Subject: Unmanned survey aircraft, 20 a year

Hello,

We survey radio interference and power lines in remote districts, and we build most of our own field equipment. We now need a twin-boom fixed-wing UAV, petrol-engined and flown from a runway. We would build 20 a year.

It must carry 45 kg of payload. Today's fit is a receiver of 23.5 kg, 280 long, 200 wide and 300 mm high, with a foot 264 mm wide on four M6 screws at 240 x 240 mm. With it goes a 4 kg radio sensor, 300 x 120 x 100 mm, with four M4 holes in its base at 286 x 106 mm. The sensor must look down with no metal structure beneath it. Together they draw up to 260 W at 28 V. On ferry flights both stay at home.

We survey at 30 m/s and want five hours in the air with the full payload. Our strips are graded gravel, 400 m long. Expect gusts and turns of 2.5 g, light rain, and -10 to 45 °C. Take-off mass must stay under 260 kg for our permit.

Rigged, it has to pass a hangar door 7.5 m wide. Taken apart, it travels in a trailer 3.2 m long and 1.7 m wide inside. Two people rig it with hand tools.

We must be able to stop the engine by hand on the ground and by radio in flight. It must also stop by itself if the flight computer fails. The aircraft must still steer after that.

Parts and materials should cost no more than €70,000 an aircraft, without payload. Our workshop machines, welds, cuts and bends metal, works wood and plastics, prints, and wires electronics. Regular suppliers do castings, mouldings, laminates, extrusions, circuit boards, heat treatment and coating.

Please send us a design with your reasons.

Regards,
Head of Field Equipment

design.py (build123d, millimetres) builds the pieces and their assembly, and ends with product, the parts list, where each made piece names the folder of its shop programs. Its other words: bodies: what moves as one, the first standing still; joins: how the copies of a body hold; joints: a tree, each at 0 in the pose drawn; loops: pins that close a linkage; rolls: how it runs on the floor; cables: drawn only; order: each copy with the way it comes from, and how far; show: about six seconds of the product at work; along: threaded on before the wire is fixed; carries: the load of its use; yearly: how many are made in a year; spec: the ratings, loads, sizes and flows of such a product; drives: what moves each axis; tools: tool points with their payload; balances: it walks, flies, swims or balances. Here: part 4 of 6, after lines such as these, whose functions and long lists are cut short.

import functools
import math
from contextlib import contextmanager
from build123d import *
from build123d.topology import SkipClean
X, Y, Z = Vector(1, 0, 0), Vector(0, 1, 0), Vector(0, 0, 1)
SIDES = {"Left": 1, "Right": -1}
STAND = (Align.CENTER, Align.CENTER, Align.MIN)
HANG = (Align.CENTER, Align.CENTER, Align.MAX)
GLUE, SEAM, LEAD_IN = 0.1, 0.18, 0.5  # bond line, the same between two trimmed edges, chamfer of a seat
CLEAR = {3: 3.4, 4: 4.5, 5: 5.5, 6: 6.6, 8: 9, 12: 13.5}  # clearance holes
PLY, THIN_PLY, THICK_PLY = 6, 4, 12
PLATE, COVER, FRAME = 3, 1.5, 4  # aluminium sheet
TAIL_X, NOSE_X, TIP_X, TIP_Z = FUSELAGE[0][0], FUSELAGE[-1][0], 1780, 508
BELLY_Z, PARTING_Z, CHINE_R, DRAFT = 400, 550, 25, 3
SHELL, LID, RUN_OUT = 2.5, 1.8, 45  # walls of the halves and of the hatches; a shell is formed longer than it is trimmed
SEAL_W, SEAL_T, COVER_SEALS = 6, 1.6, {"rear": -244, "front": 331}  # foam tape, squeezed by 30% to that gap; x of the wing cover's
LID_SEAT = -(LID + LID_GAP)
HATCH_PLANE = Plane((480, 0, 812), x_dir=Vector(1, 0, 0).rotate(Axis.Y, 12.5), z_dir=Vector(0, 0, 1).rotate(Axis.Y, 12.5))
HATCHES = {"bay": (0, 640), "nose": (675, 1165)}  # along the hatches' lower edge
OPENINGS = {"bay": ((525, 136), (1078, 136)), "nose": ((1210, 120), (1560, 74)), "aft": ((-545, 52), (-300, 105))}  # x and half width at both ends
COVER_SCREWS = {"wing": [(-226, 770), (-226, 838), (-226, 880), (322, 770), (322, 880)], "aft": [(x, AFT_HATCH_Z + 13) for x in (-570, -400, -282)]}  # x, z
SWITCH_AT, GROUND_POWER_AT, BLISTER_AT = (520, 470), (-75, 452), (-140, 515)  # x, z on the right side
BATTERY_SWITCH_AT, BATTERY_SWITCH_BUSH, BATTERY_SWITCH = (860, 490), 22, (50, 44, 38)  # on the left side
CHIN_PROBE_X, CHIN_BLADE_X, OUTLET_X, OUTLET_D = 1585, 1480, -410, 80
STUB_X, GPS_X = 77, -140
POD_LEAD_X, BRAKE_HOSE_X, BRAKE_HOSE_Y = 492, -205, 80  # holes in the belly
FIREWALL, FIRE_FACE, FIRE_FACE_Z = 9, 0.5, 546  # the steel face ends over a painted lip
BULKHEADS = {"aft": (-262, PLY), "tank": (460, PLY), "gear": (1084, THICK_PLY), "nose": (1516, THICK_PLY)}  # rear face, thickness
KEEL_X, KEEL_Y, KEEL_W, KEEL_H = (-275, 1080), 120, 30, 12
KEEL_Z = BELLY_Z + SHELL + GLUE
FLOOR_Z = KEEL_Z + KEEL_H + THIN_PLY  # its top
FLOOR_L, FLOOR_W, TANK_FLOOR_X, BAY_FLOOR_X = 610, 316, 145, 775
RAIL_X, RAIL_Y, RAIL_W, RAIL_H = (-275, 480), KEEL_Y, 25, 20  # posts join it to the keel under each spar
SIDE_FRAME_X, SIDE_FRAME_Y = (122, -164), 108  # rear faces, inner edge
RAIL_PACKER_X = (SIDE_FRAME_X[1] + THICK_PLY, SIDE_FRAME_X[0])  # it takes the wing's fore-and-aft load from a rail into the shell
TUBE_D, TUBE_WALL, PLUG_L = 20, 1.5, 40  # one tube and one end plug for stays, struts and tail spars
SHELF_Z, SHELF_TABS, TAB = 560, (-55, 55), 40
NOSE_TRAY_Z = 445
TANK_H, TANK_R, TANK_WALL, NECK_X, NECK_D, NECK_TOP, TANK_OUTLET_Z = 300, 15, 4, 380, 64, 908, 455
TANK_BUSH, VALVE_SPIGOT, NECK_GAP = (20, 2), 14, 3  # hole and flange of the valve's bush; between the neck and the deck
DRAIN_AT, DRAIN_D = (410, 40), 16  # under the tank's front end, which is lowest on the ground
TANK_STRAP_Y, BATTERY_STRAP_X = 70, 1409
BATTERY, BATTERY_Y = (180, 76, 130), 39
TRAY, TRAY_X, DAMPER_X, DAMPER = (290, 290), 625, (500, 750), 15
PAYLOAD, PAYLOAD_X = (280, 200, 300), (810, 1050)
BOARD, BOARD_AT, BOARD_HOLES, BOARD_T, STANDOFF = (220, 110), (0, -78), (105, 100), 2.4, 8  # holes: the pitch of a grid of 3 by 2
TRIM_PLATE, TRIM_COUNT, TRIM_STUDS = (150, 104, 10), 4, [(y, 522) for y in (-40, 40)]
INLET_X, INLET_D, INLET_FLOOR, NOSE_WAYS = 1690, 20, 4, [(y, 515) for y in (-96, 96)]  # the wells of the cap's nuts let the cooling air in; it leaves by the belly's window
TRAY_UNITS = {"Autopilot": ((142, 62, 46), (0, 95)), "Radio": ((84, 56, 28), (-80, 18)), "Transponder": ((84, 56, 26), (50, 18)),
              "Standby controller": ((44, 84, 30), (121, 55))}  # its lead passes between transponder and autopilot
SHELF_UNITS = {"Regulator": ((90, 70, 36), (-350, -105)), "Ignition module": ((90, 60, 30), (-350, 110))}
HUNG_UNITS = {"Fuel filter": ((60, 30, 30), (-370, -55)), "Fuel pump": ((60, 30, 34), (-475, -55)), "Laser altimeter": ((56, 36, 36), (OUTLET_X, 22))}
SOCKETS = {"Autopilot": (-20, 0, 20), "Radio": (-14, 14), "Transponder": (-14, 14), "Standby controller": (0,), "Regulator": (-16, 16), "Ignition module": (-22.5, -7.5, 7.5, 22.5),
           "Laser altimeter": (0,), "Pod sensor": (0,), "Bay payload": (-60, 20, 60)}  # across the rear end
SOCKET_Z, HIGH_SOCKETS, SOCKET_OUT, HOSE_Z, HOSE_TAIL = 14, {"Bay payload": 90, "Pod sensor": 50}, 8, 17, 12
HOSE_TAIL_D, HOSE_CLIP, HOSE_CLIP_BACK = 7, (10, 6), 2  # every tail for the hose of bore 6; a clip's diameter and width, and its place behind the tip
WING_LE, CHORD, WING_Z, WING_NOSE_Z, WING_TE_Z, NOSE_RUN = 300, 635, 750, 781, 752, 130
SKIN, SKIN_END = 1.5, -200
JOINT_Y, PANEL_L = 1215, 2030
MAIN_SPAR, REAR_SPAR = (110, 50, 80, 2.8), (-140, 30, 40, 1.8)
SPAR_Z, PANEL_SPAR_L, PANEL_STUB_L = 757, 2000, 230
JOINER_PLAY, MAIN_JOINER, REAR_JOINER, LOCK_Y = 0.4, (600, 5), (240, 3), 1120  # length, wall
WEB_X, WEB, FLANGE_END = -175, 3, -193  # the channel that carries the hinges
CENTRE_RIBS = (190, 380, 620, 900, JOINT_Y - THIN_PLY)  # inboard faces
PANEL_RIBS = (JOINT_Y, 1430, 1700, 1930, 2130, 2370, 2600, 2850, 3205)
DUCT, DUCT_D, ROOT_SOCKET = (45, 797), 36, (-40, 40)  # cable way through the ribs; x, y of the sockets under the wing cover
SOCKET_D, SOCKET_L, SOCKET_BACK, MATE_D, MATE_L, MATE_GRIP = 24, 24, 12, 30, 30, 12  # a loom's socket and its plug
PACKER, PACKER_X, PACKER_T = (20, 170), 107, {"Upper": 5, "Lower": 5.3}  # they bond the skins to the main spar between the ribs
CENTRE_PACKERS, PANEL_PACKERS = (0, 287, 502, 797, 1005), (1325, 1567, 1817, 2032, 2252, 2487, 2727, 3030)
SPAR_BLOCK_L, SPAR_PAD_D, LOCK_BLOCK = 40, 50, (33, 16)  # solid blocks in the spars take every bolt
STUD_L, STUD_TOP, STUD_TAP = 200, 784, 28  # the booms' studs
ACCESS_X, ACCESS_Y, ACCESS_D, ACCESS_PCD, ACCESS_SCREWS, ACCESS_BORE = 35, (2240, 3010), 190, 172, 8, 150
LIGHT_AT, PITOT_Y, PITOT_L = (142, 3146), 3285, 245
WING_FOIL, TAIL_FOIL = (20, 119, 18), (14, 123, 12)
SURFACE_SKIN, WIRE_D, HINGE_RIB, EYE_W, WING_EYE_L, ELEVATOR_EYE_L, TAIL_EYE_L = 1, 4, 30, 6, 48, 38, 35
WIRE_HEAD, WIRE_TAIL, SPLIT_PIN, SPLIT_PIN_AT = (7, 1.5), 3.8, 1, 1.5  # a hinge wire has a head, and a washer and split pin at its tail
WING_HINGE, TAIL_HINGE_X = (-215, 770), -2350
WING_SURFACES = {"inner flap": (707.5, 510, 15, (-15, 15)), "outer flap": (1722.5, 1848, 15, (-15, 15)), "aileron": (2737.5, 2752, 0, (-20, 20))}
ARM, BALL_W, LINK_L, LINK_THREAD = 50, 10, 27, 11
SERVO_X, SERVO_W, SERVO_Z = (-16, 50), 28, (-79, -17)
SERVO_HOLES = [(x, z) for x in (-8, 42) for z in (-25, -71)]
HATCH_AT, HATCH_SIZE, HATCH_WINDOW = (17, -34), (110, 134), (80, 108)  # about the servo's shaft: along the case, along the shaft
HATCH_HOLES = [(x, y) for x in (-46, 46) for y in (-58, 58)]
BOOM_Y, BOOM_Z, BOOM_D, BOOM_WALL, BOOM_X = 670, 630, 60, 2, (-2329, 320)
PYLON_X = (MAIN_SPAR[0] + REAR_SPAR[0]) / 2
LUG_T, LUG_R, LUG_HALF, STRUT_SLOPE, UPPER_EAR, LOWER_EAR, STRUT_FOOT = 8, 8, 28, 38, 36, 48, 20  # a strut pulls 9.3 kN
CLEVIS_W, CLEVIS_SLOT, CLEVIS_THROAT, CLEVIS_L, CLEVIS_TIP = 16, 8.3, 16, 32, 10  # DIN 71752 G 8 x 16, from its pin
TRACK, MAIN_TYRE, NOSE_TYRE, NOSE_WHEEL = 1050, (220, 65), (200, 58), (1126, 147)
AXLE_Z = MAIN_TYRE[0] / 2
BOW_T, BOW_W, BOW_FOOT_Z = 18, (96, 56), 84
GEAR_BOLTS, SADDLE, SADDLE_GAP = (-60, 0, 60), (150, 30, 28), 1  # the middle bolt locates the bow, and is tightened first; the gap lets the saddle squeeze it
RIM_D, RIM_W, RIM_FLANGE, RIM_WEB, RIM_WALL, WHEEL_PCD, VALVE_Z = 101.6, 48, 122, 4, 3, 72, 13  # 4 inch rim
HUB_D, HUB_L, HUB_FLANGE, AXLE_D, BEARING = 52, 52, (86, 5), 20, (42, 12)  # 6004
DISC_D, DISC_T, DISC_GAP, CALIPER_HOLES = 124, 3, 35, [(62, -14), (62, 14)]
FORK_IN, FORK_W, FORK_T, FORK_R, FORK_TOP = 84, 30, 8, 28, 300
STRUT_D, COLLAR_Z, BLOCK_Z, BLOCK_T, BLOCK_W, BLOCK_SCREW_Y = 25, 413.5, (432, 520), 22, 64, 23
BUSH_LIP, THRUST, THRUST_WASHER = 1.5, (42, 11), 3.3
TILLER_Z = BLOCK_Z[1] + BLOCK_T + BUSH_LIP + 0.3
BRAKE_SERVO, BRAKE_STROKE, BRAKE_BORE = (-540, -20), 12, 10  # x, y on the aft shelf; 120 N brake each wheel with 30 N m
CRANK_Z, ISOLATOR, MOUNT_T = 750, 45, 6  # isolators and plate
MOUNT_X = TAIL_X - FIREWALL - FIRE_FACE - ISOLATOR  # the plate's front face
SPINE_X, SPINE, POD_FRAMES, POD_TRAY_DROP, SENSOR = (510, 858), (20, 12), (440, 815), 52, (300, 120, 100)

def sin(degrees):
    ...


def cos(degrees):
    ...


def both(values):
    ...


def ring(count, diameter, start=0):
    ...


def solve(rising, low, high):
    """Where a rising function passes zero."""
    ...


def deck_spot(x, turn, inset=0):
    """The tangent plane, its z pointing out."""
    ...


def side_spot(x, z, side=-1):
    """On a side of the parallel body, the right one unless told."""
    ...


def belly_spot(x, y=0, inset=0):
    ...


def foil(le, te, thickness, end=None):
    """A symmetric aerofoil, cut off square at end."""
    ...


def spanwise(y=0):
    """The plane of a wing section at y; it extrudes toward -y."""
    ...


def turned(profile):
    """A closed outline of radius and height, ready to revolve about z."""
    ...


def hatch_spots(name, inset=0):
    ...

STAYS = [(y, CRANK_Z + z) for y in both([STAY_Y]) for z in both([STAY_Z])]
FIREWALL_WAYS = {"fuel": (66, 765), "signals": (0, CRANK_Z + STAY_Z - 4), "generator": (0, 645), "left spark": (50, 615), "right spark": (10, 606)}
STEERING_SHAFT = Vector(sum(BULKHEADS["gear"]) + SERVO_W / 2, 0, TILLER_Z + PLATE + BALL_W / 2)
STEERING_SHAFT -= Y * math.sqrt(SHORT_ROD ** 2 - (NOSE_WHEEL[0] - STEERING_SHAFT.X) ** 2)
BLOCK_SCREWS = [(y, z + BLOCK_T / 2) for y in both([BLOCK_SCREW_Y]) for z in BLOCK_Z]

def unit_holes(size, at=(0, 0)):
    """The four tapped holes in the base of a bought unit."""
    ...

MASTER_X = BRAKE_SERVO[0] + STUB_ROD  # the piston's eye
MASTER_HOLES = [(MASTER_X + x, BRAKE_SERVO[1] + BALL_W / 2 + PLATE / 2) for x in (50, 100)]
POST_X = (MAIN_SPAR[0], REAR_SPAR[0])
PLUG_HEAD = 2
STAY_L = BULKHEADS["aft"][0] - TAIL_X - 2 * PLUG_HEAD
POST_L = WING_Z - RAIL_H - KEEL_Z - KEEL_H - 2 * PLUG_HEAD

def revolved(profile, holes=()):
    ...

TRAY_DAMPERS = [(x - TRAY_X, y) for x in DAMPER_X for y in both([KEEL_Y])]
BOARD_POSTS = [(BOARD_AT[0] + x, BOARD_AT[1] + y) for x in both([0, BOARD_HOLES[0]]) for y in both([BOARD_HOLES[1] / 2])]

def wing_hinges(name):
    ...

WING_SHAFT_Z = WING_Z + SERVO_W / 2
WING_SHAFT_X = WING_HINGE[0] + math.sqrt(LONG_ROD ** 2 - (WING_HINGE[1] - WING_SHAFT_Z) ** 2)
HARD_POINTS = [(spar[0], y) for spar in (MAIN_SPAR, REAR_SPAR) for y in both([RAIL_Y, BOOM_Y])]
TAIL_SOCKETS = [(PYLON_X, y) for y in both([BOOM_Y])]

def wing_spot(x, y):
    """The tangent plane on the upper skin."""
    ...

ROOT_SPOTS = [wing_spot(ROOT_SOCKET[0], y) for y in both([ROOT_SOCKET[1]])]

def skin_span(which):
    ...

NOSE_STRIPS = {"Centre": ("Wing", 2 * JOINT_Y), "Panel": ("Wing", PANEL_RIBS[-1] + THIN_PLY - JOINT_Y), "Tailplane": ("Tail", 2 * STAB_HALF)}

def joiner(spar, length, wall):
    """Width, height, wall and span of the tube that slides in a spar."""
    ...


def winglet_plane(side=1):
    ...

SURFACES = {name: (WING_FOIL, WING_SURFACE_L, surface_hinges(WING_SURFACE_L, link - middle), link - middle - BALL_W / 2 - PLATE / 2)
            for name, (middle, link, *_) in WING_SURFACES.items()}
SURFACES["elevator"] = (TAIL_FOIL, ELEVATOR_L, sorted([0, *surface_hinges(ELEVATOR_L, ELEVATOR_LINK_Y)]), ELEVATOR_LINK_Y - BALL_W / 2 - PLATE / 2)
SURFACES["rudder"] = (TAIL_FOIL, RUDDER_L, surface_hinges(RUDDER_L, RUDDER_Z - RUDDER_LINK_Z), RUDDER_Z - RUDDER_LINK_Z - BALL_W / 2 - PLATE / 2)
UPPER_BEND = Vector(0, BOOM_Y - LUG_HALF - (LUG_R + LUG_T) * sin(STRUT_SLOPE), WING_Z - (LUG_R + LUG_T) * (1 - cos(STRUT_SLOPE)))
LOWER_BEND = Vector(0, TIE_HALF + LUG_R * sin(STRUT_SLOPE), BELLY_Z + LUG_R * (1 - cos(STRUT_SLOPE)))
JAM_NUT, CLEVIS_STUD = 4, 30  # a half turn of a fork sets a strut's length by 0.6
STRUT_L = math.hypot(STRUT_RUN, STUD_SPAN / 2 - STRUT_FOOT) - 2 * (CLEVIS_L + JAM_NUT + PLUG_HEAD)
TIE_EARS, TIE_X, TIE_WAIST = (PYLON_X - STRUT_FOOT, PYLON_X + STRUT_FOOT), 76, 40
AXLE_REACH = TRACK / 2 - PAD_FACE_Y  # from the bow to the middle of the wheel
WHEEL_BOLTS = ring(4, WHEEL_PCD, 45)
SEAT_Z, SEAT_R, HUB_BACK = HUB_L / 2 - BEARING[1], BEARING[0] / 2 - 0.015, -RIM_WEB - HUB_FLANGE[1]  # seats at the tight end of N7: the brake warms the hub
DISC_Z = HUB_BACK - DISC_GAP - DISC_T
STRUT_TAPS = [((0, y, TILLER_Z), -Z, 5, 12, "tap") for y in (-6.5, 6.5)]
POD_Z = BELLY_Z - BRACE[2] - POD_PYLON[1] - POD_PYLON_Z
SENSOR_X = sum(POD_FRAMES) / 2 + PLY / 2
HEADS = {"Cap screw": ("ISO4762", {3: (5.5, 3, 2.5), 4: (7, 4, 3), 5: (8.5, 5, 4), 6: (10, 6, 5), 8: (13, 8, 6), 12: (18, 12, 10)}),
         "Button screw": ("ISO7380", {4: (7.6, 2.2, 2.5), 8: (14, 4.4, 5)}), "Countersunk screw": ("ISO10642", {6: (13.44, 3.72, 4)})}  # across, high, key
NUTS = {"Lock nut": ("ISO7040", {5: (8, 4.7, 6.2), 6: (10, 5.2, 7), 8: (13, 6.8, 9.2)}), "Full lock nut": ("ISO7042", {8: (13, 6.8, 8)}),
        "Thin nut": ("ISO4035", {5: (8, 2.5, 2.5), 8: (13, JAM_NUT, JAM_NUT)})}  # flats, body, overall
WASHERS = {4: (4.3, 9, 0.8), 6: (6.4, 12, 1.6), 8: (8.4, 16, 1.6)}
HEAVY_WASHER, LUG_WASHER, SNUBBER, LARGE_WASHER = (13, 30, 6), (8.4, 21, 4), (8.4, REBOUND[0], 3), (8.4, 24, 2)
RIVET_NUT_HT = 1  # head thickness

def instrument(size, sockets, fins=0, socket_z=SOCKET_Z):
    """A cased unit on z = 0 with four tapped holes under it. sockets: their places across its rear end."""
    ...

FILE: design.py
def make_autopilot():
    return instrument(TRAY_UNITS["Autopilot"][0], SOCKETS["Autopilot"])


def make_radio():
    return instrument(TRAY_UNITS["Radio"][0], SOCKETS["Radio"], 5)


def make_transponder():
    return instrument(TRAY_UNITS["Transponder"][0], SOCKETS["Transponder"])


def make_standby_controller():
    return instrument(TRAY_UNITS["Standby controller"][0], SOCKETS["Standby controller"])


def make_regulator():
    """Its fan blows down through its fins."""
    size = SHELF_UNITS["Regulator"][0]
    with BuildPart() as unit:
        add(instrument(size, SOCKETS["Regulator"], 6))
        with BuildSketch(Plane.XY.offset(size[2])):
            RectangleRounded(60, 60, 4)
            Circle(28, mode=Mode.SUBTRACT)
            Circle(12)
        extrude(amount=15)
    return unit.part


def make_ignition_module():
    return instrument(SHELF_UNITS["Ignition module"][0], SOCKETS["Ignition module"])


def make_laser_altimeter():
    size = HUNG_UNITS["Laser altimeter"][0]
    with BuildPart() as unit:
        add(instrument(size, SOCKETS["Laser altimeter"]))
        with Locations([(x, 0, size[2]) for x in (-13, 13)]):
            Cylinder(11, 8, align=STAND)
    return unit.part


def inline_unit(size):
    """A round body on a foot, with a hose tail at each end."""
    length, width, height = size
    with BuildPart() as unit:
        Box(length, width, height / 2, align=STAND)
        with Locations((0, 0, HOSE_Z)):
            Cylinder(width / 2 - 1, length - 2, rotation=(0, 90, 0))
            Cylinder(HOSE_TAIL_D / 2, length + 2 * HOSE_TAIL, rotation=(0, 90, 0))
        with Locations(unit_holes(size)):
            Cylinder(2, 9, align=STAND, mode=Mode.SUBTRACT)
    return unit.part


def make_fuel_pump():
    return inline_unit(HUNG_UNITS["Fuel pump"][0])


def make_fuel_filter():
    """Its bowl unscrews toward the belly panel."""
    size = HUNG_UNITS["Fuel filter"][0]
    with BuildPart() as unit:
        add(inline_unit(size))
        with Locations((0, 0, HOSE_Z)):
            Cylinder(13, size[2] + 5, align=STAND)
    return unit.part


def make_pod_sensor():
    return instrument(SENSOR, SOCKETS["Pod sensor"], 7, HIGH_SOCKETS["Pod sensor"])


def make_bay_payload():
    with BuildPart() as unit:
        add(instrument(PAYLOAD, SOCKETS["Bay payload"], 11, HIGH_SOCKETS["Bay payload"]))
        with BuildSketch():
            RectangleRounded(PAYLOAD[0], 2 * KEEL_Y + 24, 8)
            with GridLocations(PAYLOAD_X[1] - PAYLOAD_X[0], 2 * KEEL_Y, 2, 2):
                Circle(CLEAR[6] / 2, mode=Mode.SUBTRACT)
        extrude(amount=PLATE)
    return unit.part


def make_battery():
    with BuildPart() as pack:
        Box(*BATTERY, align=STAND)
        fillet(pack.edges().filter_by(Axis.X), 5)
        with Locations(Plane((-BATTERY[0] / 2, 0, BATTERY[2] - 25), z_dir=-X)):
            Cylinder(9, SOCKET_OUT, align=STAND)
    return pack.part


def strap(width, height, radius):
    """A closed loop of webbing round what is this wide and high, with its buckle on top."""
    with BuildPart() as loop:
        with BuildSketch(Plane.XZ) as outline:
            Rectangle(width + 3, height + 3)
            fillet(outline.vertices().group_by(Axis.Y)[-1], radius + 1.5)
            with BuildSketch(mode=Mode.SUBTRACT) as inside:
                Rectangle(width, height)
                fillet(inside.vertices().group_by(Axis.Y)[-1], radius)
            with Locations((0, height / 2 + 3.5)):
                Rectangle(40, 6)
        extrude(amount=12.5, both=True)
    return loop.part


def make_tank_strap():
    return strap(FLOOR_L, TANK_H + THIN_PLY, TANK_R)


def make_battery_strap():
    return strap(2 * BATTERY_Y + BATTERY[1], BATTERY[2] + PLY, 5)


def make_fuel_cap():
    return revolved([(0, -14), (24.5, -14), (25.6, -10), (25.6, 0), (36, 0), (36, 4), (30, 8), (0, 9)])


VALVE_TAIL, VALVE_TIP, VALVE_COIL = 20, 38, (36, 14)  # inside the tank, for the pick-up hose; outside; the top of its coil


def make_fuel_valve():
    bore, r = 2.6, HOSE_TAIL_D / 2
    with BuildPart() as valve:
        revolve(turned([(bore, -VALVE_TAIL), (r, -VALVE_TAIL), (r, -10), (VALVE_SPIGOT / 2, -10), (VALVE_SPIGOT / 2, 0), (11, 0), (11, 26), (r, 26), (r, VALVE_TIP), (bore, VALVE_TIP)]), Axis.Z)
        with Locations(Plane((VALVE_COIL[0], 0, VALVE_COIL[1]), z_dir=X)):
            Cylinder(9, VALVE_COIL[0] - 5, align=HANG)
    return valve.part


def make_hose_clip():
    across, width = HOSE_CLIP
    with BuildPart() as clip:
        with BuildSketch():
            Circle(across / 2)
            with Locations((across / 2, 0)):
                Rectangle(2.4, 4)  # its ear
            Circle(HOSE_TAIL_D / 2, mode=Mode.SUBTRACT)
        extrude(amount=-width)
    return clip.part


def make_drain_valve():
    """Shut by its spring; its pin is pushed up to draw off water or to empty the tank."""
    length, top = FLOOR_Z - TANK_BUSH[1] - BELLY_Z + 2, -TANK_BUSH[1] - TANK_WALL - 1
    return revolved([(0, top - 2), (VALVE_SPIGOT / 2 + 0.5, top - 0.5), (VALVE_SPIGOT / 2, top), (VALVE_SPIGOT / 2, 0), (DRAIN_D / 2 + 2, 0), (DRAIN_D / 2 + 2, 2), (DRAIN_D / 2, 2),
                     (DRAIN_D / 2, length), (3, length), (3, length + 4), (0, length + 4)])


def make_connector():
    """A bulkhead socket: its flange lies on z = 0, its threaded barrel passes down through the wall."""
    r = SOCKET_D / 2
    return revolved([(0, -SOCKET_L), (r - LEAD_IN, -SOCKET_L), (r, LEAD_IN - SOCKET_L), (r, 0), (22, 0), (22, 2), (r - 1, 2), (r - 1, SOCKET_BACK), (0, SOCKET_BACK)])


def make_loom_plug():
    """The mouth of its coupling ring lies on z = 0."""
    return revolved([(SOCKET_D / 2, 0), (MATE_D / 2, 0), (MATE_D / 2, MATE_GRIP + 4), (10, MATE_GRIP + 6), (8, MATE_L), (0, MATE_L), (0, MATE_GRIP), (SOCKET_D / 2, MATE_GRIP)])


def make_stop_switch():
    with BuildPart() as switch:
        with Locations((0, 0, -SHELL)):
            Box(13, 8, 10, align=HANG)
        revolve(turned([(0, -SHELL), (3, -SHELL), (3, 5), (1.4, 5), (1.6, 14), (0, 14.7)]), Axis.Z)
    return switch.part


def panel_nut(d, flats, height):
    with BuildPart() as nut:
        with BuildSketch():
            RegularPolygon(flats / 2, 6, major_radius=False)
            Circle(d / 2, mode=Mode.SUBTRACT)
        extrude(amount=height)
    return nut.part


def make_switch_nut():
    return panel_nut(6, 8, 2)


def make_battery_switch():
    with BuildPart() as switch:
        with Locations((0, 0, -SHELL)):
            Box(*BATTERY_SWITCH, align=HANG)
            Cylinder(BATTERY_SWITCH_BUSH / 2, SHELL + 5, align=STAND)
        with Locations((0, 0, 5)):
            Box(18, 5, 5, align=STAND)
    return switch.part


def make_battery_switch_nut():
    return panel_nut(BATTERY_SWITCH_BUSH, 27, 4)


def fitting(outline, hole=10, depth=8):
    """A fitting that stands on z = 0 with a spigot in a hole."""
    return revolved([(0, -depth), (hole / 2 - GLUE, -depth), (hole / 2 - GLUE, 0), *outline])


def make_ground_power_socket():
    return fitting([(17, 0), (17, 16), (13, 22), (0, 22)], 12, SHELL + 1)


def make_whip_antenna():
    return fitting([(9, 0), (6, 25), (2.5, 30), (2, 170), (0, 171)])


def make_stub_antenna():
    return fitting([(7, 0), (5, 10), (3, 14), (3, 52), (0, 54)])


def make_gps_antenna():
    return fitting([(26, 0), (26, 5), (20, 11), (0, 13)])


def make_position_light():
    return fitting([(12, 0), (12, 5), (10, 12), (6, 17), (0, 19)])


def make_blade_antenna():
    with BuildPart() as blade:
        add(fitting([(9, 0), (9, 2), (0, 2)]))
        loft([Pos(0, 0, 2) * foil(14, -22, 8), Pos(0, 0, 26) * foil(24, 2, 5)])
    return blade.part


def make_chin_probe():
    with BuildPart() as probe:
        add(fitting([(11, 0), (11, 3), (7, 5), (6, 32), (0, 32)]))
        with Locations(Plane((-12, 0, 32), z_dir=(1, 0, 0.15))):
            Cylinder(8, 44)
            Cylinder(5, 130)
    return probe.part


def make_pitot_probe():
    return revolved([(1.5, -40), (4, -40), (4, PITOT_L - 8), (1.8, PITOT_L), (1.5, PITOT_L)])


# ---------------------------------------------------------------- placing: each copy is named, placed, joined and given its step of the order

NOSE_DOWN = solve(lambda a: NOSE_WHEEL[0] * sin(a) - (NOSE_WHEEL[1] - AXLE_Z) * cos(a) - (AXLE_Z - NOSE_TYRE[0] / 2), 0, 10)
STANCE = Pos(0, 0, AXLE_Z) * Rot(0, NOSE_DOWN, 0) * Pos(0, 0, -AXLE_Z)  # sets all three tyres on the floor
PLACES, BODIES, JOINS, JOINTS, LOOPS, DRIVES, CABLES, ORDER, STANDARD = {}, {"airframe": []}, [], [], [], [], [], [[]], {}
SERVO_RATING = {"rated": 6, "peak": 12, "speed": 150}
HERE, UPSIDE_DOWN = Location(), Rot(180, 0, 0)


def point(p):
    return [round(v, 3) for v in (STANCE * Pos(p)).position]


def toward(way):
    return [round(v, 6) for v in Vector(way).normalized().rotate(Axis.Y, NOSE_DOWN)]


def on(origin, z=Z, x=None):
    return Plane(Vector(origin), x_dir=x, z_dir=z).location


def across(x, y=0, z=0):
    """For a plate whose sketch has y across and z up."""
    return on((x, y, z), X, Y)


def facing(place):
    return Plane(place).z_dir


def listed(things):
    return things if isinstance(things, list) else [things]


def name_copies(piece, places, body="airframe"):
    count = len(PLACES.setdefault(piece, []))
    PLACES[piece] += listed(places)
    names = [f"{piece}-{k + 1}" for k in range(count, len(PLACES[piece]))]
    BODIES.setdefault(body, []).extend(names)
    return names


def step(names, way=None, travel=0):
    """way: where it comes from, or a list of straight moves from its place outward."""
    if isinstance(way, list):
        ORDER[-1].append({"put": names, "path": [[round(v * move.length, 3) for v in toward(move)] for move in way]})
    elif isinstance(way, str):
        ORDER[-1].append({"put": names, "in_place": way})
    else:
        ORDER[-1].append({"put": names, **({} if way is None else {"from": toward(way), "travel": travel})})


def join(these, those, how="glue"):
    JOINS.extend([a, b, how] for a in listed(these) for b in listed(those))


def fit(piece, places, way=None, travel=0, to=None, how="glue", body="airframe"):
    names = name_copies(piece, places, body)
    step(names, way, travel)
    join(names, to or [], how)
    return names if isinstance(places, list) else names[0]


def stick(piece, places, travel, to=None, how="glue", body="airframe"):
    """Each copy comes along its own z."""
    names, ways = name_copies(piece, places, body), [toward(facing(place)) for place in listed(places)]
    for k, way in enumerate(ways):
        if way not in ways[:k]:
            ORDER[-1].append({"put": [name for name, its in zip(names, ways) if its == way], "from": [math.copysign(1, travel) * v for v in way], "travel": abs(travel)})
    join(names, to or [], how)
    return names


def washer(d, places, way=None, body="airframe"):
    STANDARD[f"Washer M{d}"] = f"ISO7089 M{d}"
    fit(f"Washer M{d}", places, way, body=body) if way else stick(f"Washer M{d}", places, 20, body=body)
    return [place * Pos(0, 0, WASHERS[d][2]) for place in listed(places)]


def screw(d, length, places, kind="Cap screw", body="airframe"):
    # A screw or stud without a lock nut is set with medium threadlocker, but near polycarbonate, which that crazes, it has a nylon patch; no join names either
    STANDARD[f"{kind} M{d}x{length}"] = f"{HEADS[kind][0]} M{d}x{length}"
    return stick(f"{kind} M{d}x{length}", places, length + 2, body=body)


def nut(d, places, kind="Lock nut", travel=20, way=None, body="airframe"):
    STANDARD[f"{kind} M{d}"] = f"{NUTS[kind][0]} M{d}"
    return fit(f"{kind} M{d}", places, way, travel, body=body) if way else stick(f"{kind} M{d}", places, travel, body=body)


def stud(d, length, places, body="airframe"):
    STANDARD[f"Stud M{d}x{length}"] = f"ROD M{d}x{length}"
    return stick(f"Stud M{d}x{length}", places, length + 2, body=body)


@contextmanager
def group(name, way=None, travel=0):
    """What is fitted inside is built aside, and then put on as one."""
    ORDER.append([])
    yield
    aside = ORDER.pop()
    ORDER[-1].append({"group": name, "steps": aside})
    step(["@" + name], way, travel)

def hinge(name, at, axis, limits=None, carrier="airframe", moves=None):
    JOINTS.append({"name": name, "type": "hinge", "on": carrier, "moves": moves or name, "at": point(at), "axis": toward(axis), **({"range": list(limits)} if limits else {})})


def plugged_tube(piece, place, length):
    """A tube along z with a tapped plug bonded into each end."""
    pipe = fit(piece, place)
    stick("Tube plug", [place * UPSIDE_DOWN, place * Pos(0, 0, length)], PLUG_L + 5, to=pipe)
    return pipe


def unit(piece, size, place, thickness, way=None, travel=20):
    """A bought unit, screwed on from the other side of its shelf."""
    name = fit(piece, place, way or facing(place), travel)
    screw(4, 10 if thickness < 5 else 14, [place * Pos(x, y, -thickness) * UPSIDE_DOWN for x, y in unit_holes(size)])
    return name


def hose_clips(on_unit, tips):
    """tips: the ends of the unit's hose tails, z pointing out."""
    stick("Hose clip", [tip * Pos(0, 0, -HOSE_CLIP_BACK) for tip in tips], HOSE_TAIL, to=on_unit, how="clamp")


def servo(name, shaft, axis, along, arm, way=None, travel=30, rating=SERVO_RATING):
    parts = name_copies("Servo case", on(shaft, axis, along)) + name_copies("Servo output", on(shaft, axis, arm), name + " servo")
    step(parts, way, travel)
    hinge(name + " servo", shaft, axis)
    DRIVES.append({"joint": name, "by": parts, **rating})


def servo_screws(shaft, axis, along, wall, thickness, length, kind="Cap screw"):
    """wall: from the servo toward the plate that carries it."""
    return screw(4, length, [on(shaft + along * x + axis * z + wall * (SERVO_W / 2 + thickness), wall) for x, z in SERVO_HOLES], kind)


def pushrod(name, near, far, axis, nut_way=None):
    """From the ball on the servo's arm to the ball on the horn. The nuts are held in place, and the screws turned into them."""
    rod, way = name + " rod", (far - near).normalized()
    ends = [(near, way, name + " servo"), (far, -way, name)]
    length = round((far - near).length) - 2 * (LINK_L - LINK_THREAD) - 3
    with group(rod, axis, 12):
        stud(5, length, on((near + far + way * length) / 2, way), rod)
        for ball, inward, body in ends:
            nut(5, on(ball + inward * (LINK_L + NUTS["Thin nut"][1][5][1]), -inward), "Thin nut", body=rod)
            step(name_copies("Link socket", on(ball, axis, inward), rod) + name_copies("Link ball", on(ball, axis, inward), body), -inward, 15)
    for ball, _, body in ends:
        nut(5, on(ball - axis * (BALL_W / 2 + PLATE), -axis), way=nut_way or [axis * -8], body=body)
        screw(5, 20, on(ball + axis * BALL_W / 2, axis), body=body)
    hinge(rod, near, axis, carrier=name + " servo")
    LOOPS.append({"between": [rod, name], "at": point(far), "axis": toward(axis)})


def hatch_with_servo(name, shaft, axis, arm, blister=True):
    """A servo on its hatch, put in from below."""
    side, floor = round(axis.Y), shaft.Z - SERVO_W / 2
    centre = Vector(shaft.X + HATCH_AT[0], shaft.Y + side * HATCH_AT[1], floor - COVER)
    with group(name + " hatch", -Z, 60):
        servo(name, shaft, axis, X, arm)
        lid = fit("Servo hatch", Pos(centre) if side > 0 else Pos(centre + Z * COVER) * UPSIDE_DOWN, arm, 70)
        servo_screws(shaft, axis, X, -Z, COVER, 10, "Button screw")
        if blister:
            stick("Servo blister", on((shaft.X + BLISTER_AHEAD, shaft.Y, centre.Z), -Z, X), 20, to=lid)
    screw(4, 8, [on(centre + Vector(x, y), -Z) for x, y in HATCH_HOLES], "Button screw")


def control_surface(name, piece, kind, place, side, limits, wire_from):
    """The skin with its ribs and horn goes onto the eye bolts, and the wire is pushed through and pinned."""
    # The skin's two trailing edges are bonded to each other, which no join names
    section, length, hinges, horn_at = SURFACES[kind]
    family, span = "Wing" if section is WING_FOIL else "Tail", facing(place)
    with group(name, -X, 60):
        skin, ribs = fit(piece, place, body=name), []
        for z in sorted(hinges, key=abs):
            rib = family + (" floating rib" if ribs else " hinge rib")
            ribs.append(fit(rib, place * Pos(0, 0, -side * z), span * (-side if z >= 0 else side), length / 2 - abs(z) + HINGE_RIB, skin, body=name))
        beside_horn = min(zip(sorted(hinges, key=abs), ribs), key=lambda pair: abs(pair[0] - horn_at))[1]
        fit(family + " horn", place * Pos(0, 0, -side * horn_at - PLATE / 2), -Plane(place).y_dir, 60, [skin, beside_horn], body=name)
    wire = on(place.position, -wire_from, X)
    fit({"elevator": "Elevator", "rudder": "Rudder"}.get(kind, "Wing") + " hinge wire", wire, wire_from, length + 10, body=name)
    washer(4, wire * Pos(0, 0, length / 2), [wire_from * -(WIRE_TAIL + 0.5), X * -150], name)
    fit("Split pin", wire * Pos(0, 0, length / 2 + SPLIT_PIN_AT), "opened", body=name)
    hinge(name, place.position, span, limits)


def hinge_eyes(piece, places, span, web):
    """Eye bolts drawn against a spar's web by nuts ahead of it; in a fin they screw into inserts."""
    fit(piece, [on(p, span, X) for p in places], -X, 20)
    if web:
        nut(5, [on((web, p.Y, p.Z), X) for p in places], travel=10)


def mated(socket):
    """Where a loom's plug sits on its socket."""
    return socket * Pos(0, 0, MATE_GRIP - SOCKET_L) * UPSIDE_DOWN


def wheel(name, place, tyre_piece, braked):
    """Hub, bearings, rim and tyre; the inner rings stay with the axle."""
    fixed, out = "airframe" if braked else "steering", facing(place)
    hub = fit("Wheel hub", place, body=name)
    for way in (1, -1):
        seat = place * Pos(0, 0, SEAT_Z if way > 0 else -HUB_L / 2)
        rings = name_copies("Bearing outer ring", seat, name) + name_copies("Bearing inner ring", seat, fixed)
        step(rings, out * way, 20)
        join(rings[0], hub, "press")
        if way > 0:
            fit("Bearing spacer", place * Pos(0, 0, -SEAT_Z), -out, 50, body=fixed)
    inner = fit("Rim half", place * UPSIDE_DOWN, out, 60, body=name)
    fit(tyre_piece, place, out, 70, inner, "press", name)
    outer = fit("Rim half", place, out, 40, body=name)
    fit("Tyre valve", place, [Plane(place).x_dir * -5, out * 30], 0, outer, "press", name)
    screw(6, 60 if braked else 25, [place * Pos(x, y, RIM_WEB) for x, y in WHEEL_BOLTS], body=name)
    if braked:
        fit("Disc spacer", [place * Pos(x, y, HUB_BACK - DISC_GAP) for x, y in WHEEL_BOLTS], -out, 50, body=name)
        fit("Brake disc", place * Pos(0, 0, DISC_Z), -out, 20, body=name)
    nut(6, [place * Pos(x, y, DISC_Z if braked else HUB_BACK) * UPSIDE_DOWN for x, y in WHEEL_BOLTS], body=name)
    hinge(name, place.position, Y, carrier=fixed)


# ---------------------------------------------------------------- the fuselage and what it holds

SHELF_TOP, TRAY_Z = SHELF_Z + PLY, FLOOR_Z + DAMPER
BOARD_PLACE = Pos(TRAY_X + BOARD_AT[0], BOARD_AT[1], TRAY_Z + PLATE + STANDOFF)
BRAKE_SHAFT = Vector(*BRAKE_SERVO, SHELF_TOP + SERVO_W / 2)
BRAKE_EYE = Vector(MASTER_X, BRAKE_SERVO[1], BRAKE_SHAFT.Z + ARM)
OUTLET_PLACE = on((TANK_FLOOR_X - FLOOR_L / 2, 0, TANK_OUTLET_Z), -X, Z)
VALVE_PLACE = OUTLET_PLACE * Pos(0, 0, TANK_BUSH[1])
UNITS = {**{name: (size, Pos(TRAY_X + x, y, TRAY_Z + PLATE)) for name, (size, (x, y)) in TRAY_UNITS.items()},
         **{name: (size, Pos(*at, SHELF_TOP)) for name, (size, at) in SHELF_UNITS.items()},
         **{name: (size, Pos(*at, SHELF_Z) * UPSIDE_DOWN) for name, (size, at) in HUNG_UNITS.items()},
         "Pod sensor": (SENSOR, Pos(SENSOR_X, 0, POD_Z - POD_TRAY_DROP)), "Bay payload": (PAYLOAD, Pos(sum(PAYLOAD_X) / 2, 0, FLOOR_Z))}
BATTERY_PLACES = [Pos(BATTERY_STRAP_X, y, NOSE_TRAY_Z + PLY) for y in both([BATTERY_Y])]
DRAIN_PLACE, POD_SOCKET = on((*DRAIN_AT, FLOOR_Z), -Z), Pos(POD_LEAD_X, 0, BELLY_Z + SHELL)


def on_trim_studs(x, way=X):
    return [on((x, y, z), way) for y, z in TRIM_STUDS]


def lay_aft_bay(bulkhead):
    """It is screwed up before the tank stands in the driver's way."""
    with group("aft shelf", -X, 60):
        shelf = fit("Aft shelf", Pos(0, 0, SHELF_Z), to=bulkhead)
        servo("brake", BRAKE_SHAFT, -Y, X, Z, Z, rating={"rated": 120, "peak": 240, "speed": 130})
        servo_screws(BRAKE_SHAFT, -Y, X, -Z, PLY, 14)
        step(name_copies("Brake cylinder", on(BRAKE_EYE, -Y, X)) + name_copies("Brake piston", on(BRAKE_EYE, -Y, X), "brake"), Z, 30)
        screw(4, 14, [on((x, y, SHELF_Z), -Z) for x, y in MASTER_HOLES])
        JOINTS.append({"name": "brake", "type": "slide", "on": "airframe", "moves": "brake", "at": point(BRAKE_EYE), "axis": toward(X), "range": [0, BRAKE_STROKE]})
        pushrod("brake", BRAKE_SHAFT + Z * ARM, BRAKE_EYE, -Y)
        for name in (*SHELF_UNITS, *HUNG_UNITS):
            size, place = UNITS[name]
            case = unit(name, size, place, PLY)
            if name in ("Fuel filter", "Fuel pump"):
                hose_clips(case, [place * on((way * (size[0] / 2 + HOSE_TAIL), 0, HOSE_Z), X * way, Z) for way in (1, -1)])
    for y, z in STAYS:
        with group(f"stay {y} {z}", -X, 30):
            plugged_tube("Engine stay", on((TAIL_X + PLUG_HEAD, y, z), X), STAY_L)
    screw(8, 25, washer(8, [on((sum(BULKHEADS["aft"]), y, z), X) for y, z in STAYS]))
    return shelf


def lay_trim():
    rear, front = BULKHEADS["nose"][0], sum(BULKHEADS["nose"])
    stud(8, STUD_L, on_trim_studs(INLET_X + 13))
    stick("Axle washer", on_trim_studs(rear, -X), 20)
    nut(8, on_trim_studs(rear - LARGE_WASHER[2], -X), "Full lock nut")
    for k in range(TRIM_COUNT):
        fit("Trim plate", across(front + k * TRIM_PLATE[2], 0, TRIM_STUDS[0][1]), X, STUD_L)
    stack = front + TRIM_COUNT * TRIM_PLATE[2]
    stick("Axle washer", on_trim_studs(stack), STUD_L)
    nut(8, on_trim_studs(stack + LARGE_WASHER[2]), "Full lock nut", STUD_L)
    nut(8, on_trim_studs(INLET_X - INLET_FLOOR, -X), "Thin nut", 30, X)


def lay_frame():
    shell = fit("Lower shell", HERE)
    strips = [fit(word + " seam strip", HERE, Z, 50, shell) for word in SIDES]
    keels = fit("Keel rail", [Pos(0, y, KEEL_Z) for y in both([KEEL_Y])], Z, 200, shell)
    frames = [fit(f"{name.title()} bulkhead", across(BULKHEADS[name][0]), Z, 200, [shell, *keels]) for name in ("aft", "tank")]
    sides = fit("Side frame", [place for x in SIDE_FRAME_X for place in (across(x), on((x + THICK_PLY, 0, 0), -X, -Y))], Z, 200, shell)
    for k, name in enumerate(sides):
        join(name, keels[1 - k % 2])
    stick("Rivet nut", [spot.location for spot in hatch_spots("belly")], 15, to=shell, how="crimp")
    for piece, spot in (("Ground power socket", side_spot(*GROUND_POWER_AT)), ("Side blister", side_spot(*BLISTER_AT)),
                        ("Chin probe", belly_spot(CHIN_PROBE_X)), ("Blade antenna", belly_spot(CHIN_BLADE_X))):
        stick(piece, spot.location, 30, to=shell)
    stick("Connector", POD_SOCKET, 30, to=shell)
    aft_shelf = lay_aft_bay(frames[0])

    with group("tank", Z, 520):
        floor = fit("Tank floor", Pos(TANK_FLOOR_X, 0, FLOOR_Z - THIN_PLY), to=keels)
        tank = fit("Fuel tank", Pos(TANK_FLOOR_X, 0, FLOOR_Z), Z, 20)
        fit("Tank strap", [Pos(TANK_FLOOR_X, y, FLOOR_Z + (TANK_H - THIN_PLY) / 2) for y in both([TANK_STRAP_Y])], "wound", 0, [tank, floor], "tie")
        outlet, drain = stick("Tank bush", [OUTLET_PLACE, DRAIN_PLACE], 20, to=tank, how="press")
        with group("fuel valve", facing(VALVE_PLACE), VALVE_TAIL + 5):
            hose_clips(fit("Fuel valve", VALVE_PLACE, to=outlet, how="press"), [VALVE_PLACE * Pos(0, 0, VALVE_TIP), VALVE_PLACE * Pos(0, 0, -VALVE_TAIL) * UPSIDE_DOWN])
        stick("Drain valve", DRAIN_PLACE * Pos(0, 0, TANK_BUSH[1]), VALVE_TAIL + 5, to=drain, how="press")
    fit("Floor", Pos(BAY_FLOOR_X, 0, FLOOR_Z - THIN_PLY), Z, 520, keels)
    for switch, its_nut, spot in (("Stop switch", "Switch nut", side_spot(*SWITCH_AT)), ("Battery switch", "Battery switch nut", side_spot(*BATTERY_SWITCH_AT, 1))):
        stick(switch, spot.location, -30)
        stick(its_nut, spot.location, 20)
    for x in POST_X:
        for y in both([KEEL_Y]):
            stud(8, 30, Pos(x, y, KEEL_Z + 30.5))
            with group(f"post {x} {y}", Z, 320):
                plugged_tube("Wing post", Pos(x, y, KEEL_Z + KEEL_H + PLUG_HEAD), POST_L)
    rails = fit("Wing rail", [Pos(0, y, WING_Z - RAIL_H) for y in both([RAIL_Y])], -X, 800, frames)
    for k, name in enumerate(sides):
        join(name, rails[1 - k % 2])
    ties = [fit("Rail packer", Pos(sum(RAIL_PACKER_X) / 2, 0, 0) * Rot(0, 0, 180 * k), Z, 30, [rails[1 - k], *sides[k::2]]) for k in range(2)]

    with group("nose frame", Z, 200):
        shelf = fit("Battery shelf", Pos(0, 0, NOSE_TRAY_Z))
        frames += [fit(f"{name.title()} bulkhead", across(BULKHEADS[name][0]), way, 30, [shell, shelf]) for name, way in (("gear", -X), ("nose", X))]
        for z, lip in zip(BLOCK_Z, (UPSIDE_DOWN, Pos(0, 0, BLOCK_T))):
            with group(f"steering block {z}", Z, 360):
                block = fit("Steering block", Pos(NOSE_WHEEL[0], 0, z))
                stick("Steering bush", Pos(NOSE_WHEEL[0], 0, z) * lip, 25, to=block, how="press")
        screw(6, 25, washer(6, [on((BULKHEADS["gear"][0], y, z), -X) for y, z in BLOCK_SCREWS]))
        servo("steering", STEERING_SHAFT, Z, Y, X, X)
        servo_screws(STEERING_SHAFT, Z, Y, -X, THICK_PLY, 20)
        lay_trim()
    batteries = fit("Battery", BATTERY_PLACES, Z, 200)
    fit("Battery strap", on((BATTERY_STRAP_X, 0, NOSE_TRAY_Z + (PLY + BATTERY[2]) / 2), Z, Y), "threaded", 0, [*batteries, shelf], "tie")

    wall = fit("Firewall", across(TAIL_X - FIREWALL), -X, 30, [shell, aft_shelf])
    fit("Firewall face", across(TAIL_X - FIREWALL - FIRE_FACE), -X, 30, wall)
    stick("Firewall grommet", [on((MOUNT_X + ISOLATOR, y, z), -X) for y, z in FIREWALL_WAYS.values()], 20, to=wall, how="press")
    return shell, [name for name in frames if "Nose" not in name] + sides + ties + strips + [wall]


def lay_avionics():
    stick("Tray damper", [Pos(TRAY_X + x, y, FLOOR_Z) for x, y in TRAY_DAMPERS], 20)
    with group("avionics", Z, 200):
        fit("Avionics tray", Pos(TRAY_X, 0, TRAY_Z))
        for name in TRAY_UNITS:
            unit(name, *UNITS[name], PLATE)
        stick("Standoff", [Pos(TRAY_X + x, y, TRAY_Z + PLATE) for x, y in BOARD_POSTS], 10)
        fit("Power board", BOARD_PLACE, Z, 20)
        screw(3, 6, [Pos(TRAY_X + x, y, BOARD_PLACE.position.Z + BOARD_T) for x, y in BOARD_POSTS])
    screw(4, 8, [Pos(TRAY_X + x, y, TRAY_Z + PLATE) for x, y in TRAY_DAMPERS])
    fit("Bay payload", UNITS["Bay payload"][1], Z, 300)
    screw(6, 16, [Pos(x, y, FLOOR_Z + PLATE) for x in PAYLOAD_X for y in both([KEEL_Y])])


def lay_nose_gear():
    leg, axle = Pos(NOSE_WHEEL[0], 0, 0), on((NOSE_WHEEL[0], 0, NOSE_WHEEL[1]), Y, X)
    with group("nose leg", -Z, 200):
        fork = fit("Nose fork", leg, body="steering")
        fit("Nose strut", leg, Z, 20, fork, "weld", "steering")
        seat = leg * Pos(0, 0, COLLAR_Z + 6)
        step(name_copies("Thrust shaft washer", seat, "steering") + name_copies("Thrust housing washer", seat * Pos(0, 0, THRUST[1] - THRUST_WASHER)), Z, 140)
    fit("Tiller", leg * Pos(0, 0, TILLER_Z), Z, 20, body="steering")
    screw(5, 12, [leg * Pos(at) * Pos(0, 0, PLATE) for at, *_ in STRUT_TAPS], body="steering")
    hinge("steering", (NOSE_WHEEL[0], 0, TILLER_Z), Z, (-30, 30))
    pushrod("steering", STEERING_SHAFT + X * ARM, Vector(NOSE_WHEEL[0] + ARM, 0, STEERING_SHAFT.Z), Z, [X * 30, Z * 300])
    with group("nose wheel", -Z, 140):
        wheel("nose wheel", axle, "Nose tyre", False)
        fit("Nose axle", axle, Y, 90, body="steering")
        stick("Fork spacer", [axle * turn * Pos(0, 0, HUB_L / 2) for turn in (HERE, UPSIDE_DOWN)], 20, body="steering")
    screw(8, 20, [axle * turn * Pos(0, 0, FORK_IN / 2 + FORK_T) for turn in (HERE, UPSIDE_DOWN)], "Button screw", "steering")


def lay_deck(shell, frames):
    with group("deck", Z, 380):
        deck = fit("Upper shell", HERE, to=[shell, *frames])
        stick("Rivet nut", [spot.location for name in (*COVER_SCREWS, *HATCHES, "flank") for spot in hatch_spots(name)], 15, to=deck, how="crimp")
        for name in OPENINGS:
            fit(f"{name.title()} hatch seal", HERE, Z, 100, deck)
        for name in COVER_SEALS:
            fit(f"{name.title()} cover seal", HERE, Z, 200, deck)
    fit("Nose cap", HERE, X, 60)
    nut(8, washer(8, on_trim_studs(INLET_X)))
    stick("Neck seal", Pos(NECK_X, 0, NECK_TOP - 9), 20, to="Fuel tank-1", how="press")
    stick("Fuel cap", Pos(NECK_X, 0, NECK_TOP), 20, to="Fuel tank-1", how="press")  # a lever spreads its plug under the neck's lip


def lay_hatches():
    for name in HATCHES:
        fit(f"{name.title()} hatch", HATCH_PLANE.location, Z, 150)
    fit("Aft hatch", HERE, Z, 100)
    fit("Belly panel", HERE, -Z, 30)
    with group("wing cover", Z, 200):
        cover = fit("Wing cover", HERE)
        for piece, x in (("Stub antenna", STUB_X), ("GPS antenna", GPS_X)):
            stick(piece, deck_spot(x, 90, LID_SEAT).location, 20, to=cover)
    screw(4, 16, [spot.location for name in (*COVER_SCREWS, *HATCHES, "belly") for spot in hatch_spots(name, LID_SEAT - GLUE)], "Button screw")
    screw(4, 12, [spot.location for spot in hatch_spots("flank", -RIVET_NUT_HT)], "Button screw")


def lay_main_gear():
    fit("Strut tie", Pos(0, 0, BELLY_Z - LUG_T), -Z, 60)
    fit("Main bow", HERE, -Z, 60)
    fit("Gear saddle", [Pos(0, y, BELLY_Z - LUG_T - SADDLE_GAP) for y in both([KEEL_Y])], -Z, 40)
    screw(8, 50, [on((x, y, BELLY_Z - LUG_T - SADDLE_GAP - SADDLE[2]), -Z) for x in GEAR_BOLTS for y in both([KEEL_Y])])
    for word, side in SIDES.items():
        place, name = on((0, side * TRACK / 2, AXLE_Z), Y * side, X), word.lower() + " wheel"
        inboard = place * Pos(0, 0, -AXLE_REACH - BOW_T)
        stick("Main axle", place, 20)
        stick("Heavy washer", inboard * UPSIDE_DOWN, 20)
        screw(12, 35, inboard * UPSIDE_DOWN * Pos(0, 0, HEAVY_WASHER[2]))
        with group(name, Y * side, 100):
            wheel(name, place, "Main tyre", True)
        stick("Axle washer", place * Pos(0, 0, HUB_L / 2), 10)
        screw(8, 16, place * Pos(0, 0, HUB_L / 2 + 2), "Button screw")
        fit("Brake caliper", place, X, 40)
        screw(6, 30, washer(6, [inboard * Pos(x, y) * UPSIDE_DOWN for x, y in CALIPER_HOLES]))


# ---------------------------------------------------------------- the wing

BLISTER_AHEAD, SKIN_TOP = 53, WING_Z + SKIN


def rib_place(y):
    """y: the rib's inboard face."""
    return spanwise(y + THIN_PLY * (y > 0)).location


def wing_eyes(names, sides):
    hinge_eyes("Wing hinge eye", [Vector(WING_HINGE[0], side * y, WING_HINGE[1]) for name in names for y in wing_hinges(name) for side in sides], Y, WEB_X)


def hatch_frames(names, sides, skin):
    fit("Hatch frame", [Pos(WING_SHAFT_X + HATCH_AT[0], side * (WING_SURFACES[name][1] + HATCH_AT[1]), SKIN_TOP) for name in names for side in sides], Z, 20, skin)


def wing_surface(word, kind, wire_from):
    side, name = SIDES[word], f"{word.lower()} {kind}"
    middle, link, droop, limits = WING_SURFACES[kind]
    place = on((WING_HINGE[0], side * middle, WING_HINGE[1]), -Y, X) * Rot(0, 0, droop)
    shaft, arm = Vector(WING_SHAFT_X, side * link, WING_SHAFT_Z), -Plane(place).y_dir
    control_surface(name, f"{word} {kind}", kind, place, side, limits, wire_from)
    hatch_with_servo(name, shaft, Y * side, arm)
    pushrod(name, shaft + arm * ARM, Vector(WING_HINGE[0], side * link, WING_HINGE[1]) + arm * ARM, Y * side)


def root_socket(side):
    return ROOT_SPOTS[side > 0].offset(-SKIN - 0.25).location * UPSIDE_DOWN


def panel_socket(side):
    return on((DUCT[0], side * CENTRE_RIBS[-1], DUCT[1]), -Y * side)


def tail_socket(side):
    return Pos(*TAIL_SOCKETS[side > 0], SKIN_TOP)


def packers(which, places, spar):
    z, way = (SPAR_Z + MAIN_SPAR[2], Z) if which == "Upper" else (SKIN_TOP + GLUE, -Z)
    return fit(which + " packer", [Pos(PACKER_X, y, z) for y in places], way, 20, spar)


def lay_centre_section():
    with group("centre section", Z, 120):
        spars = [fit("Centre spar", Pos(MAIN_SPAR[0], 0, SPAR_Z)), fit("Centre rear spar", Pos(REAR_SPAR[0], 0, SPAR_Z), Z, 100)]
        for word, spar, name in zip(("Main", "Rear"), (MAIN_SPAR, REAR_SPAR), spars):
            for kind, y in (("root", RAIL_Y), ("boom", BOOM_Y)):
                for side in SIDES.values():
                    fit(f"{word} {kind} block", Pos(spar[0], side * y, SPAR_Z + spar[3] + GLUE) * Rot(0, 0, 90 - 90 * side), Y * side, JOINT_Y - y + SPAR_BLOCK_L, name)
        ribs = [fit("Socket rib" if y == CENTRE_RIBS[-1] else "Wing rib", rib_place(side * y), Y * side, JOINT_Y - y + 10, spars) for y in CENTRE_RIBS for side in SIDES.values()]
        for side, root in zip(SIDES.values(), ribs[-2:]):
            stick("Connector", panel_socket(side), 30, to=root)
        for spar, name in zip((MAIN_SPAR, REAR_SPAR), spars):
            fit("Spar pad", [Pos(x, y, WING_Z) for x, y in HARD_POINTS if x == spar[0]], -Z, 20, name)
        frame = [*ribs, fit("Centre hinge spar", HERE, -X, 30, ribs), fit("Centre nose strip", Pos(0, -JOINT_Y, 0), X, 40, ribs)]
        wing_eyes(["inner flap"], SIDES.values())
        below, above = (packers(which, both(CENTRE_PACKERS), spars[0]) for which in ("Lower", "Upper"))
        with group("centre underside", -Z, 220):
            lower = fit("Centre lower skin", HERE, to=frame + below)
            hatch_frames(["inner flap"], SIDES.values(), lower)
            stick("Connector", [tail_socket(side) for side in SIDES.values()], 30, to=lower)
        with group("centre top", Z, 100):
            upper = fit("Centre upper skin", HERE, to=[*frame, *above, lower])
            stick("Connector", [root_socket(side) for side in SIDES.values()], 30, to=upper)
            stick("Bolt cap", [wing_spot(REAR_SPAR[0], y).location for y in both([BOOM_Y])], 20, to=upper)
        for word, side in SIDES.items():
            wing_surface(word, "inner flap", Y * side)
    for spar, length in ((MAIN_SPAR, 120), (REAR_SPAR, 80)):
        screw(8, length, washer(8, [Pos(spar[0], y, SPAR_Z + spar[2]) for y in both([RAIL_Y])]))
    stick("Loom plug", [mated(root_socket(side)) for side in SIDES.values()], 20)


def lay_panel(word):
    """Its loom is plugged in on the slack, and the panel is then slid home over the plug."""
    side = SIDES[word]
    out, turn = Y * side, Rot(0, 0, 90 - 90 * side)
    stick("Loom plug", mated(panel_socket(side)), 20)
    with group(word.lower() + " panel", out, 340):
        spar = fit("Panel spar", Pos(MAIN_SPAR[0], side * JOINT_Y, SPAR_Z) * turn)
        ribs = [fit("Wing rib", rib_place(side * y), out, JOINT_Y + PANEL_SPAR_L - y + 10, spar) for y in PANEL_RIBS]
        sleeve = fit("Panel sleeve", Pos(REAR_SPAR[0], side * JOINT_Y, SPAR_Z) * turn, -out, PANEL_STUB_L + 10, ribs[:2])
        for kind, section, socket, (length, wall) in (("Main", MAIN_SPAR, spar, MAIN_JOINER), ("Rear", REAR_SPAR, sleeve, REAR_JOINER)):
            floor = SPAR_Z + section[3]
            blade = fit(kind + " joiner", Pos(section[0], side * JOINT_Y, floor) * turn, -out, length / 2 + 10, socket)
            if section is MAIN_SPAR:
                fit("Lock block", Pos(section[0], side * LOCK_Y, floor + wall + GLUE), -out, length / 2, blade)
            stick(kind + " joiner tip", on((section[0], side * (JOINT_Y - length / 2), floor + joiner(section, length, wall)[1] / 2), -out, X), 20, to=blade)
        strip = Pos(0, min(side * JOINT_Y, side * (JOINT_Y + NOSE_STRIPS["Panel"][1])), 0)
        frame = [*ribs, fit(word + " hinge spar", HERE, -X, 30, ribs), fit("Panel nose strip", strip, X, 40, ribs)]
        wing_eyes(["outer flap", "aileron"], [side])
        below = packers("Lower", [side * y for y in PANEL_PACKERS if all(abs(y - hole) > ACCESS_D for hole in ACCESS_Y)], spar)
        above = packers("Upper", [side * y for y in PANEL_PACKERS], spar)
        with group(word.lower() + " underside", -Z, 60):
            lower = fit(word + " lower skin", HERE, to=frame + below)
            hatch_frames(["outer flap", "aileron"], [side], lower)
            fit("Access ring", [Pos(ACCESS_X, side * y, SKIN_TOP) for y in ACCESS_Y], Z, 20, lower)
            stick(word + " position light", on((LIGHT_AT[0], side * LIGHT_AT[1], WING_Z), -Z), 20, to=lower)
        upper = fit("Panel upper skin", Pos(0, skin_span(word)[0] - JOINT_Y, 0), Z, 100, [*frame, *above, lower])
        for y, antenna in zip(ACCESS_Y, ("Whip antenna", None) if side < 0 else (None, "Stub antenna")):
            under = on((ACCESS_X, side * y, WING_Z - COVER), -Z, X)
            lid = fit("Antenna panel" if antenna else "Access panel", Pos(under.position), -Z, 20)
            screw(4, 8, [under * Pos(x, y) for x, y in ring(ACCESS_SCREWS, ACCESS_PCD)], "Button screw")
            if antenna:
                stick(antenna, under, 20, to=lid)
        wing_surface(word, "aileron", out)
        wing_surface(word, "outer flap", -out)
        with group(word.lower() + " tip", out, 40):
            tail = fit(word + " tip tail", HERE, to=[upper, lower])
            nose = fit(word + " tip nose", HERE, X, 30, [tail, upper, lower])
            stick("Winglet", winglet_plane(side).location, 50, to=tail)
            if side < 0:
                stick("Pitot probe", on((WING_LE, -PITOT_Y, WING_NOSE_Z), X), 50, to=nose)
    screw(8, 20, on((MAIN_SPAR[0], side * LOCK_Y, SPAR_Z), -Z))


def lay_struts(word):
    """The lug goes onto the pads' spigots; the struts join it to the tie under the belly."""
    side = SIDES[word]
    stud(8, STUD_L, [on((x, side * BOOM_Y, STUD_TOP - STUD_L), -Z) for x in POST_X])  # the strut pulls each with 12.4 kN
    fit("Strut lug", on((PYLON_X, side * BOOM_Y, WING_Z), -Z, X * side), -Z, 190)
    seats = [on((x, side * BOOM_Y, WING_Z - LUG_T), -Z) for x in POST_X]
    stick("Lug washer", seats, 170)
    nut(8, [seat * Pos(0, 0, LUG_WASHER[2]) for seat in seats], "Full lock nut", 170)
    slope, up = Vector(0, side * cos(STRUT_SLOPE), sin(STRUT_SLOPE)), Vector(0, -side * sin(STRUT_SLOPE), cos(STRUT_SLOPE))
    low, high = (Vector(0, side * p.Y, p.Z) - up * LUG_T / 2 for p in (LOWER_BEND, UPPER_BEND))
    for foot_x, head_x in zip(TIE_EARS, sorted(POST_X)):
        foot, head = low + slope * LOWER_EAR + X * foot_x, high - slope * UPPER_EAR + X * head_x
        way = (head - foot).normalized()
        outward = X * math.copysign(1, head_x)
        with group(f"{word.lower()} strut {head_x}", [outward * 100, Z * -100]):
            plugged_tube("Wing strut", on(foot + way * (CLEVIS_L + JAM_NUT + PLUG_HEAD), way), STRUT_L)
            for eye, inward in ((foot, way), (head, -way)):
                stud(8, CLEVIS_STUD, on(eye + inward * (CLEVIS_L - 12), -inward))
                nut(8, on(eye + inward * (CLEVIS_L + JAM_NUT), -inward), "Thin nut")
                fit("Strut end", on(eye, up, inward), -inward, 20)
        for eye, head_side in ((foot, up), (head, -up)):  # the nut is held in place, and a class 12.9 screw turned into it
            nut(8, on(eye - head_side * CLEVIS_W / 2, -head_side), way=[head_side * -1, outward * 80])
            screw(8, 30, on(eye + head_side * CLEVIS_W / 2, head_side))
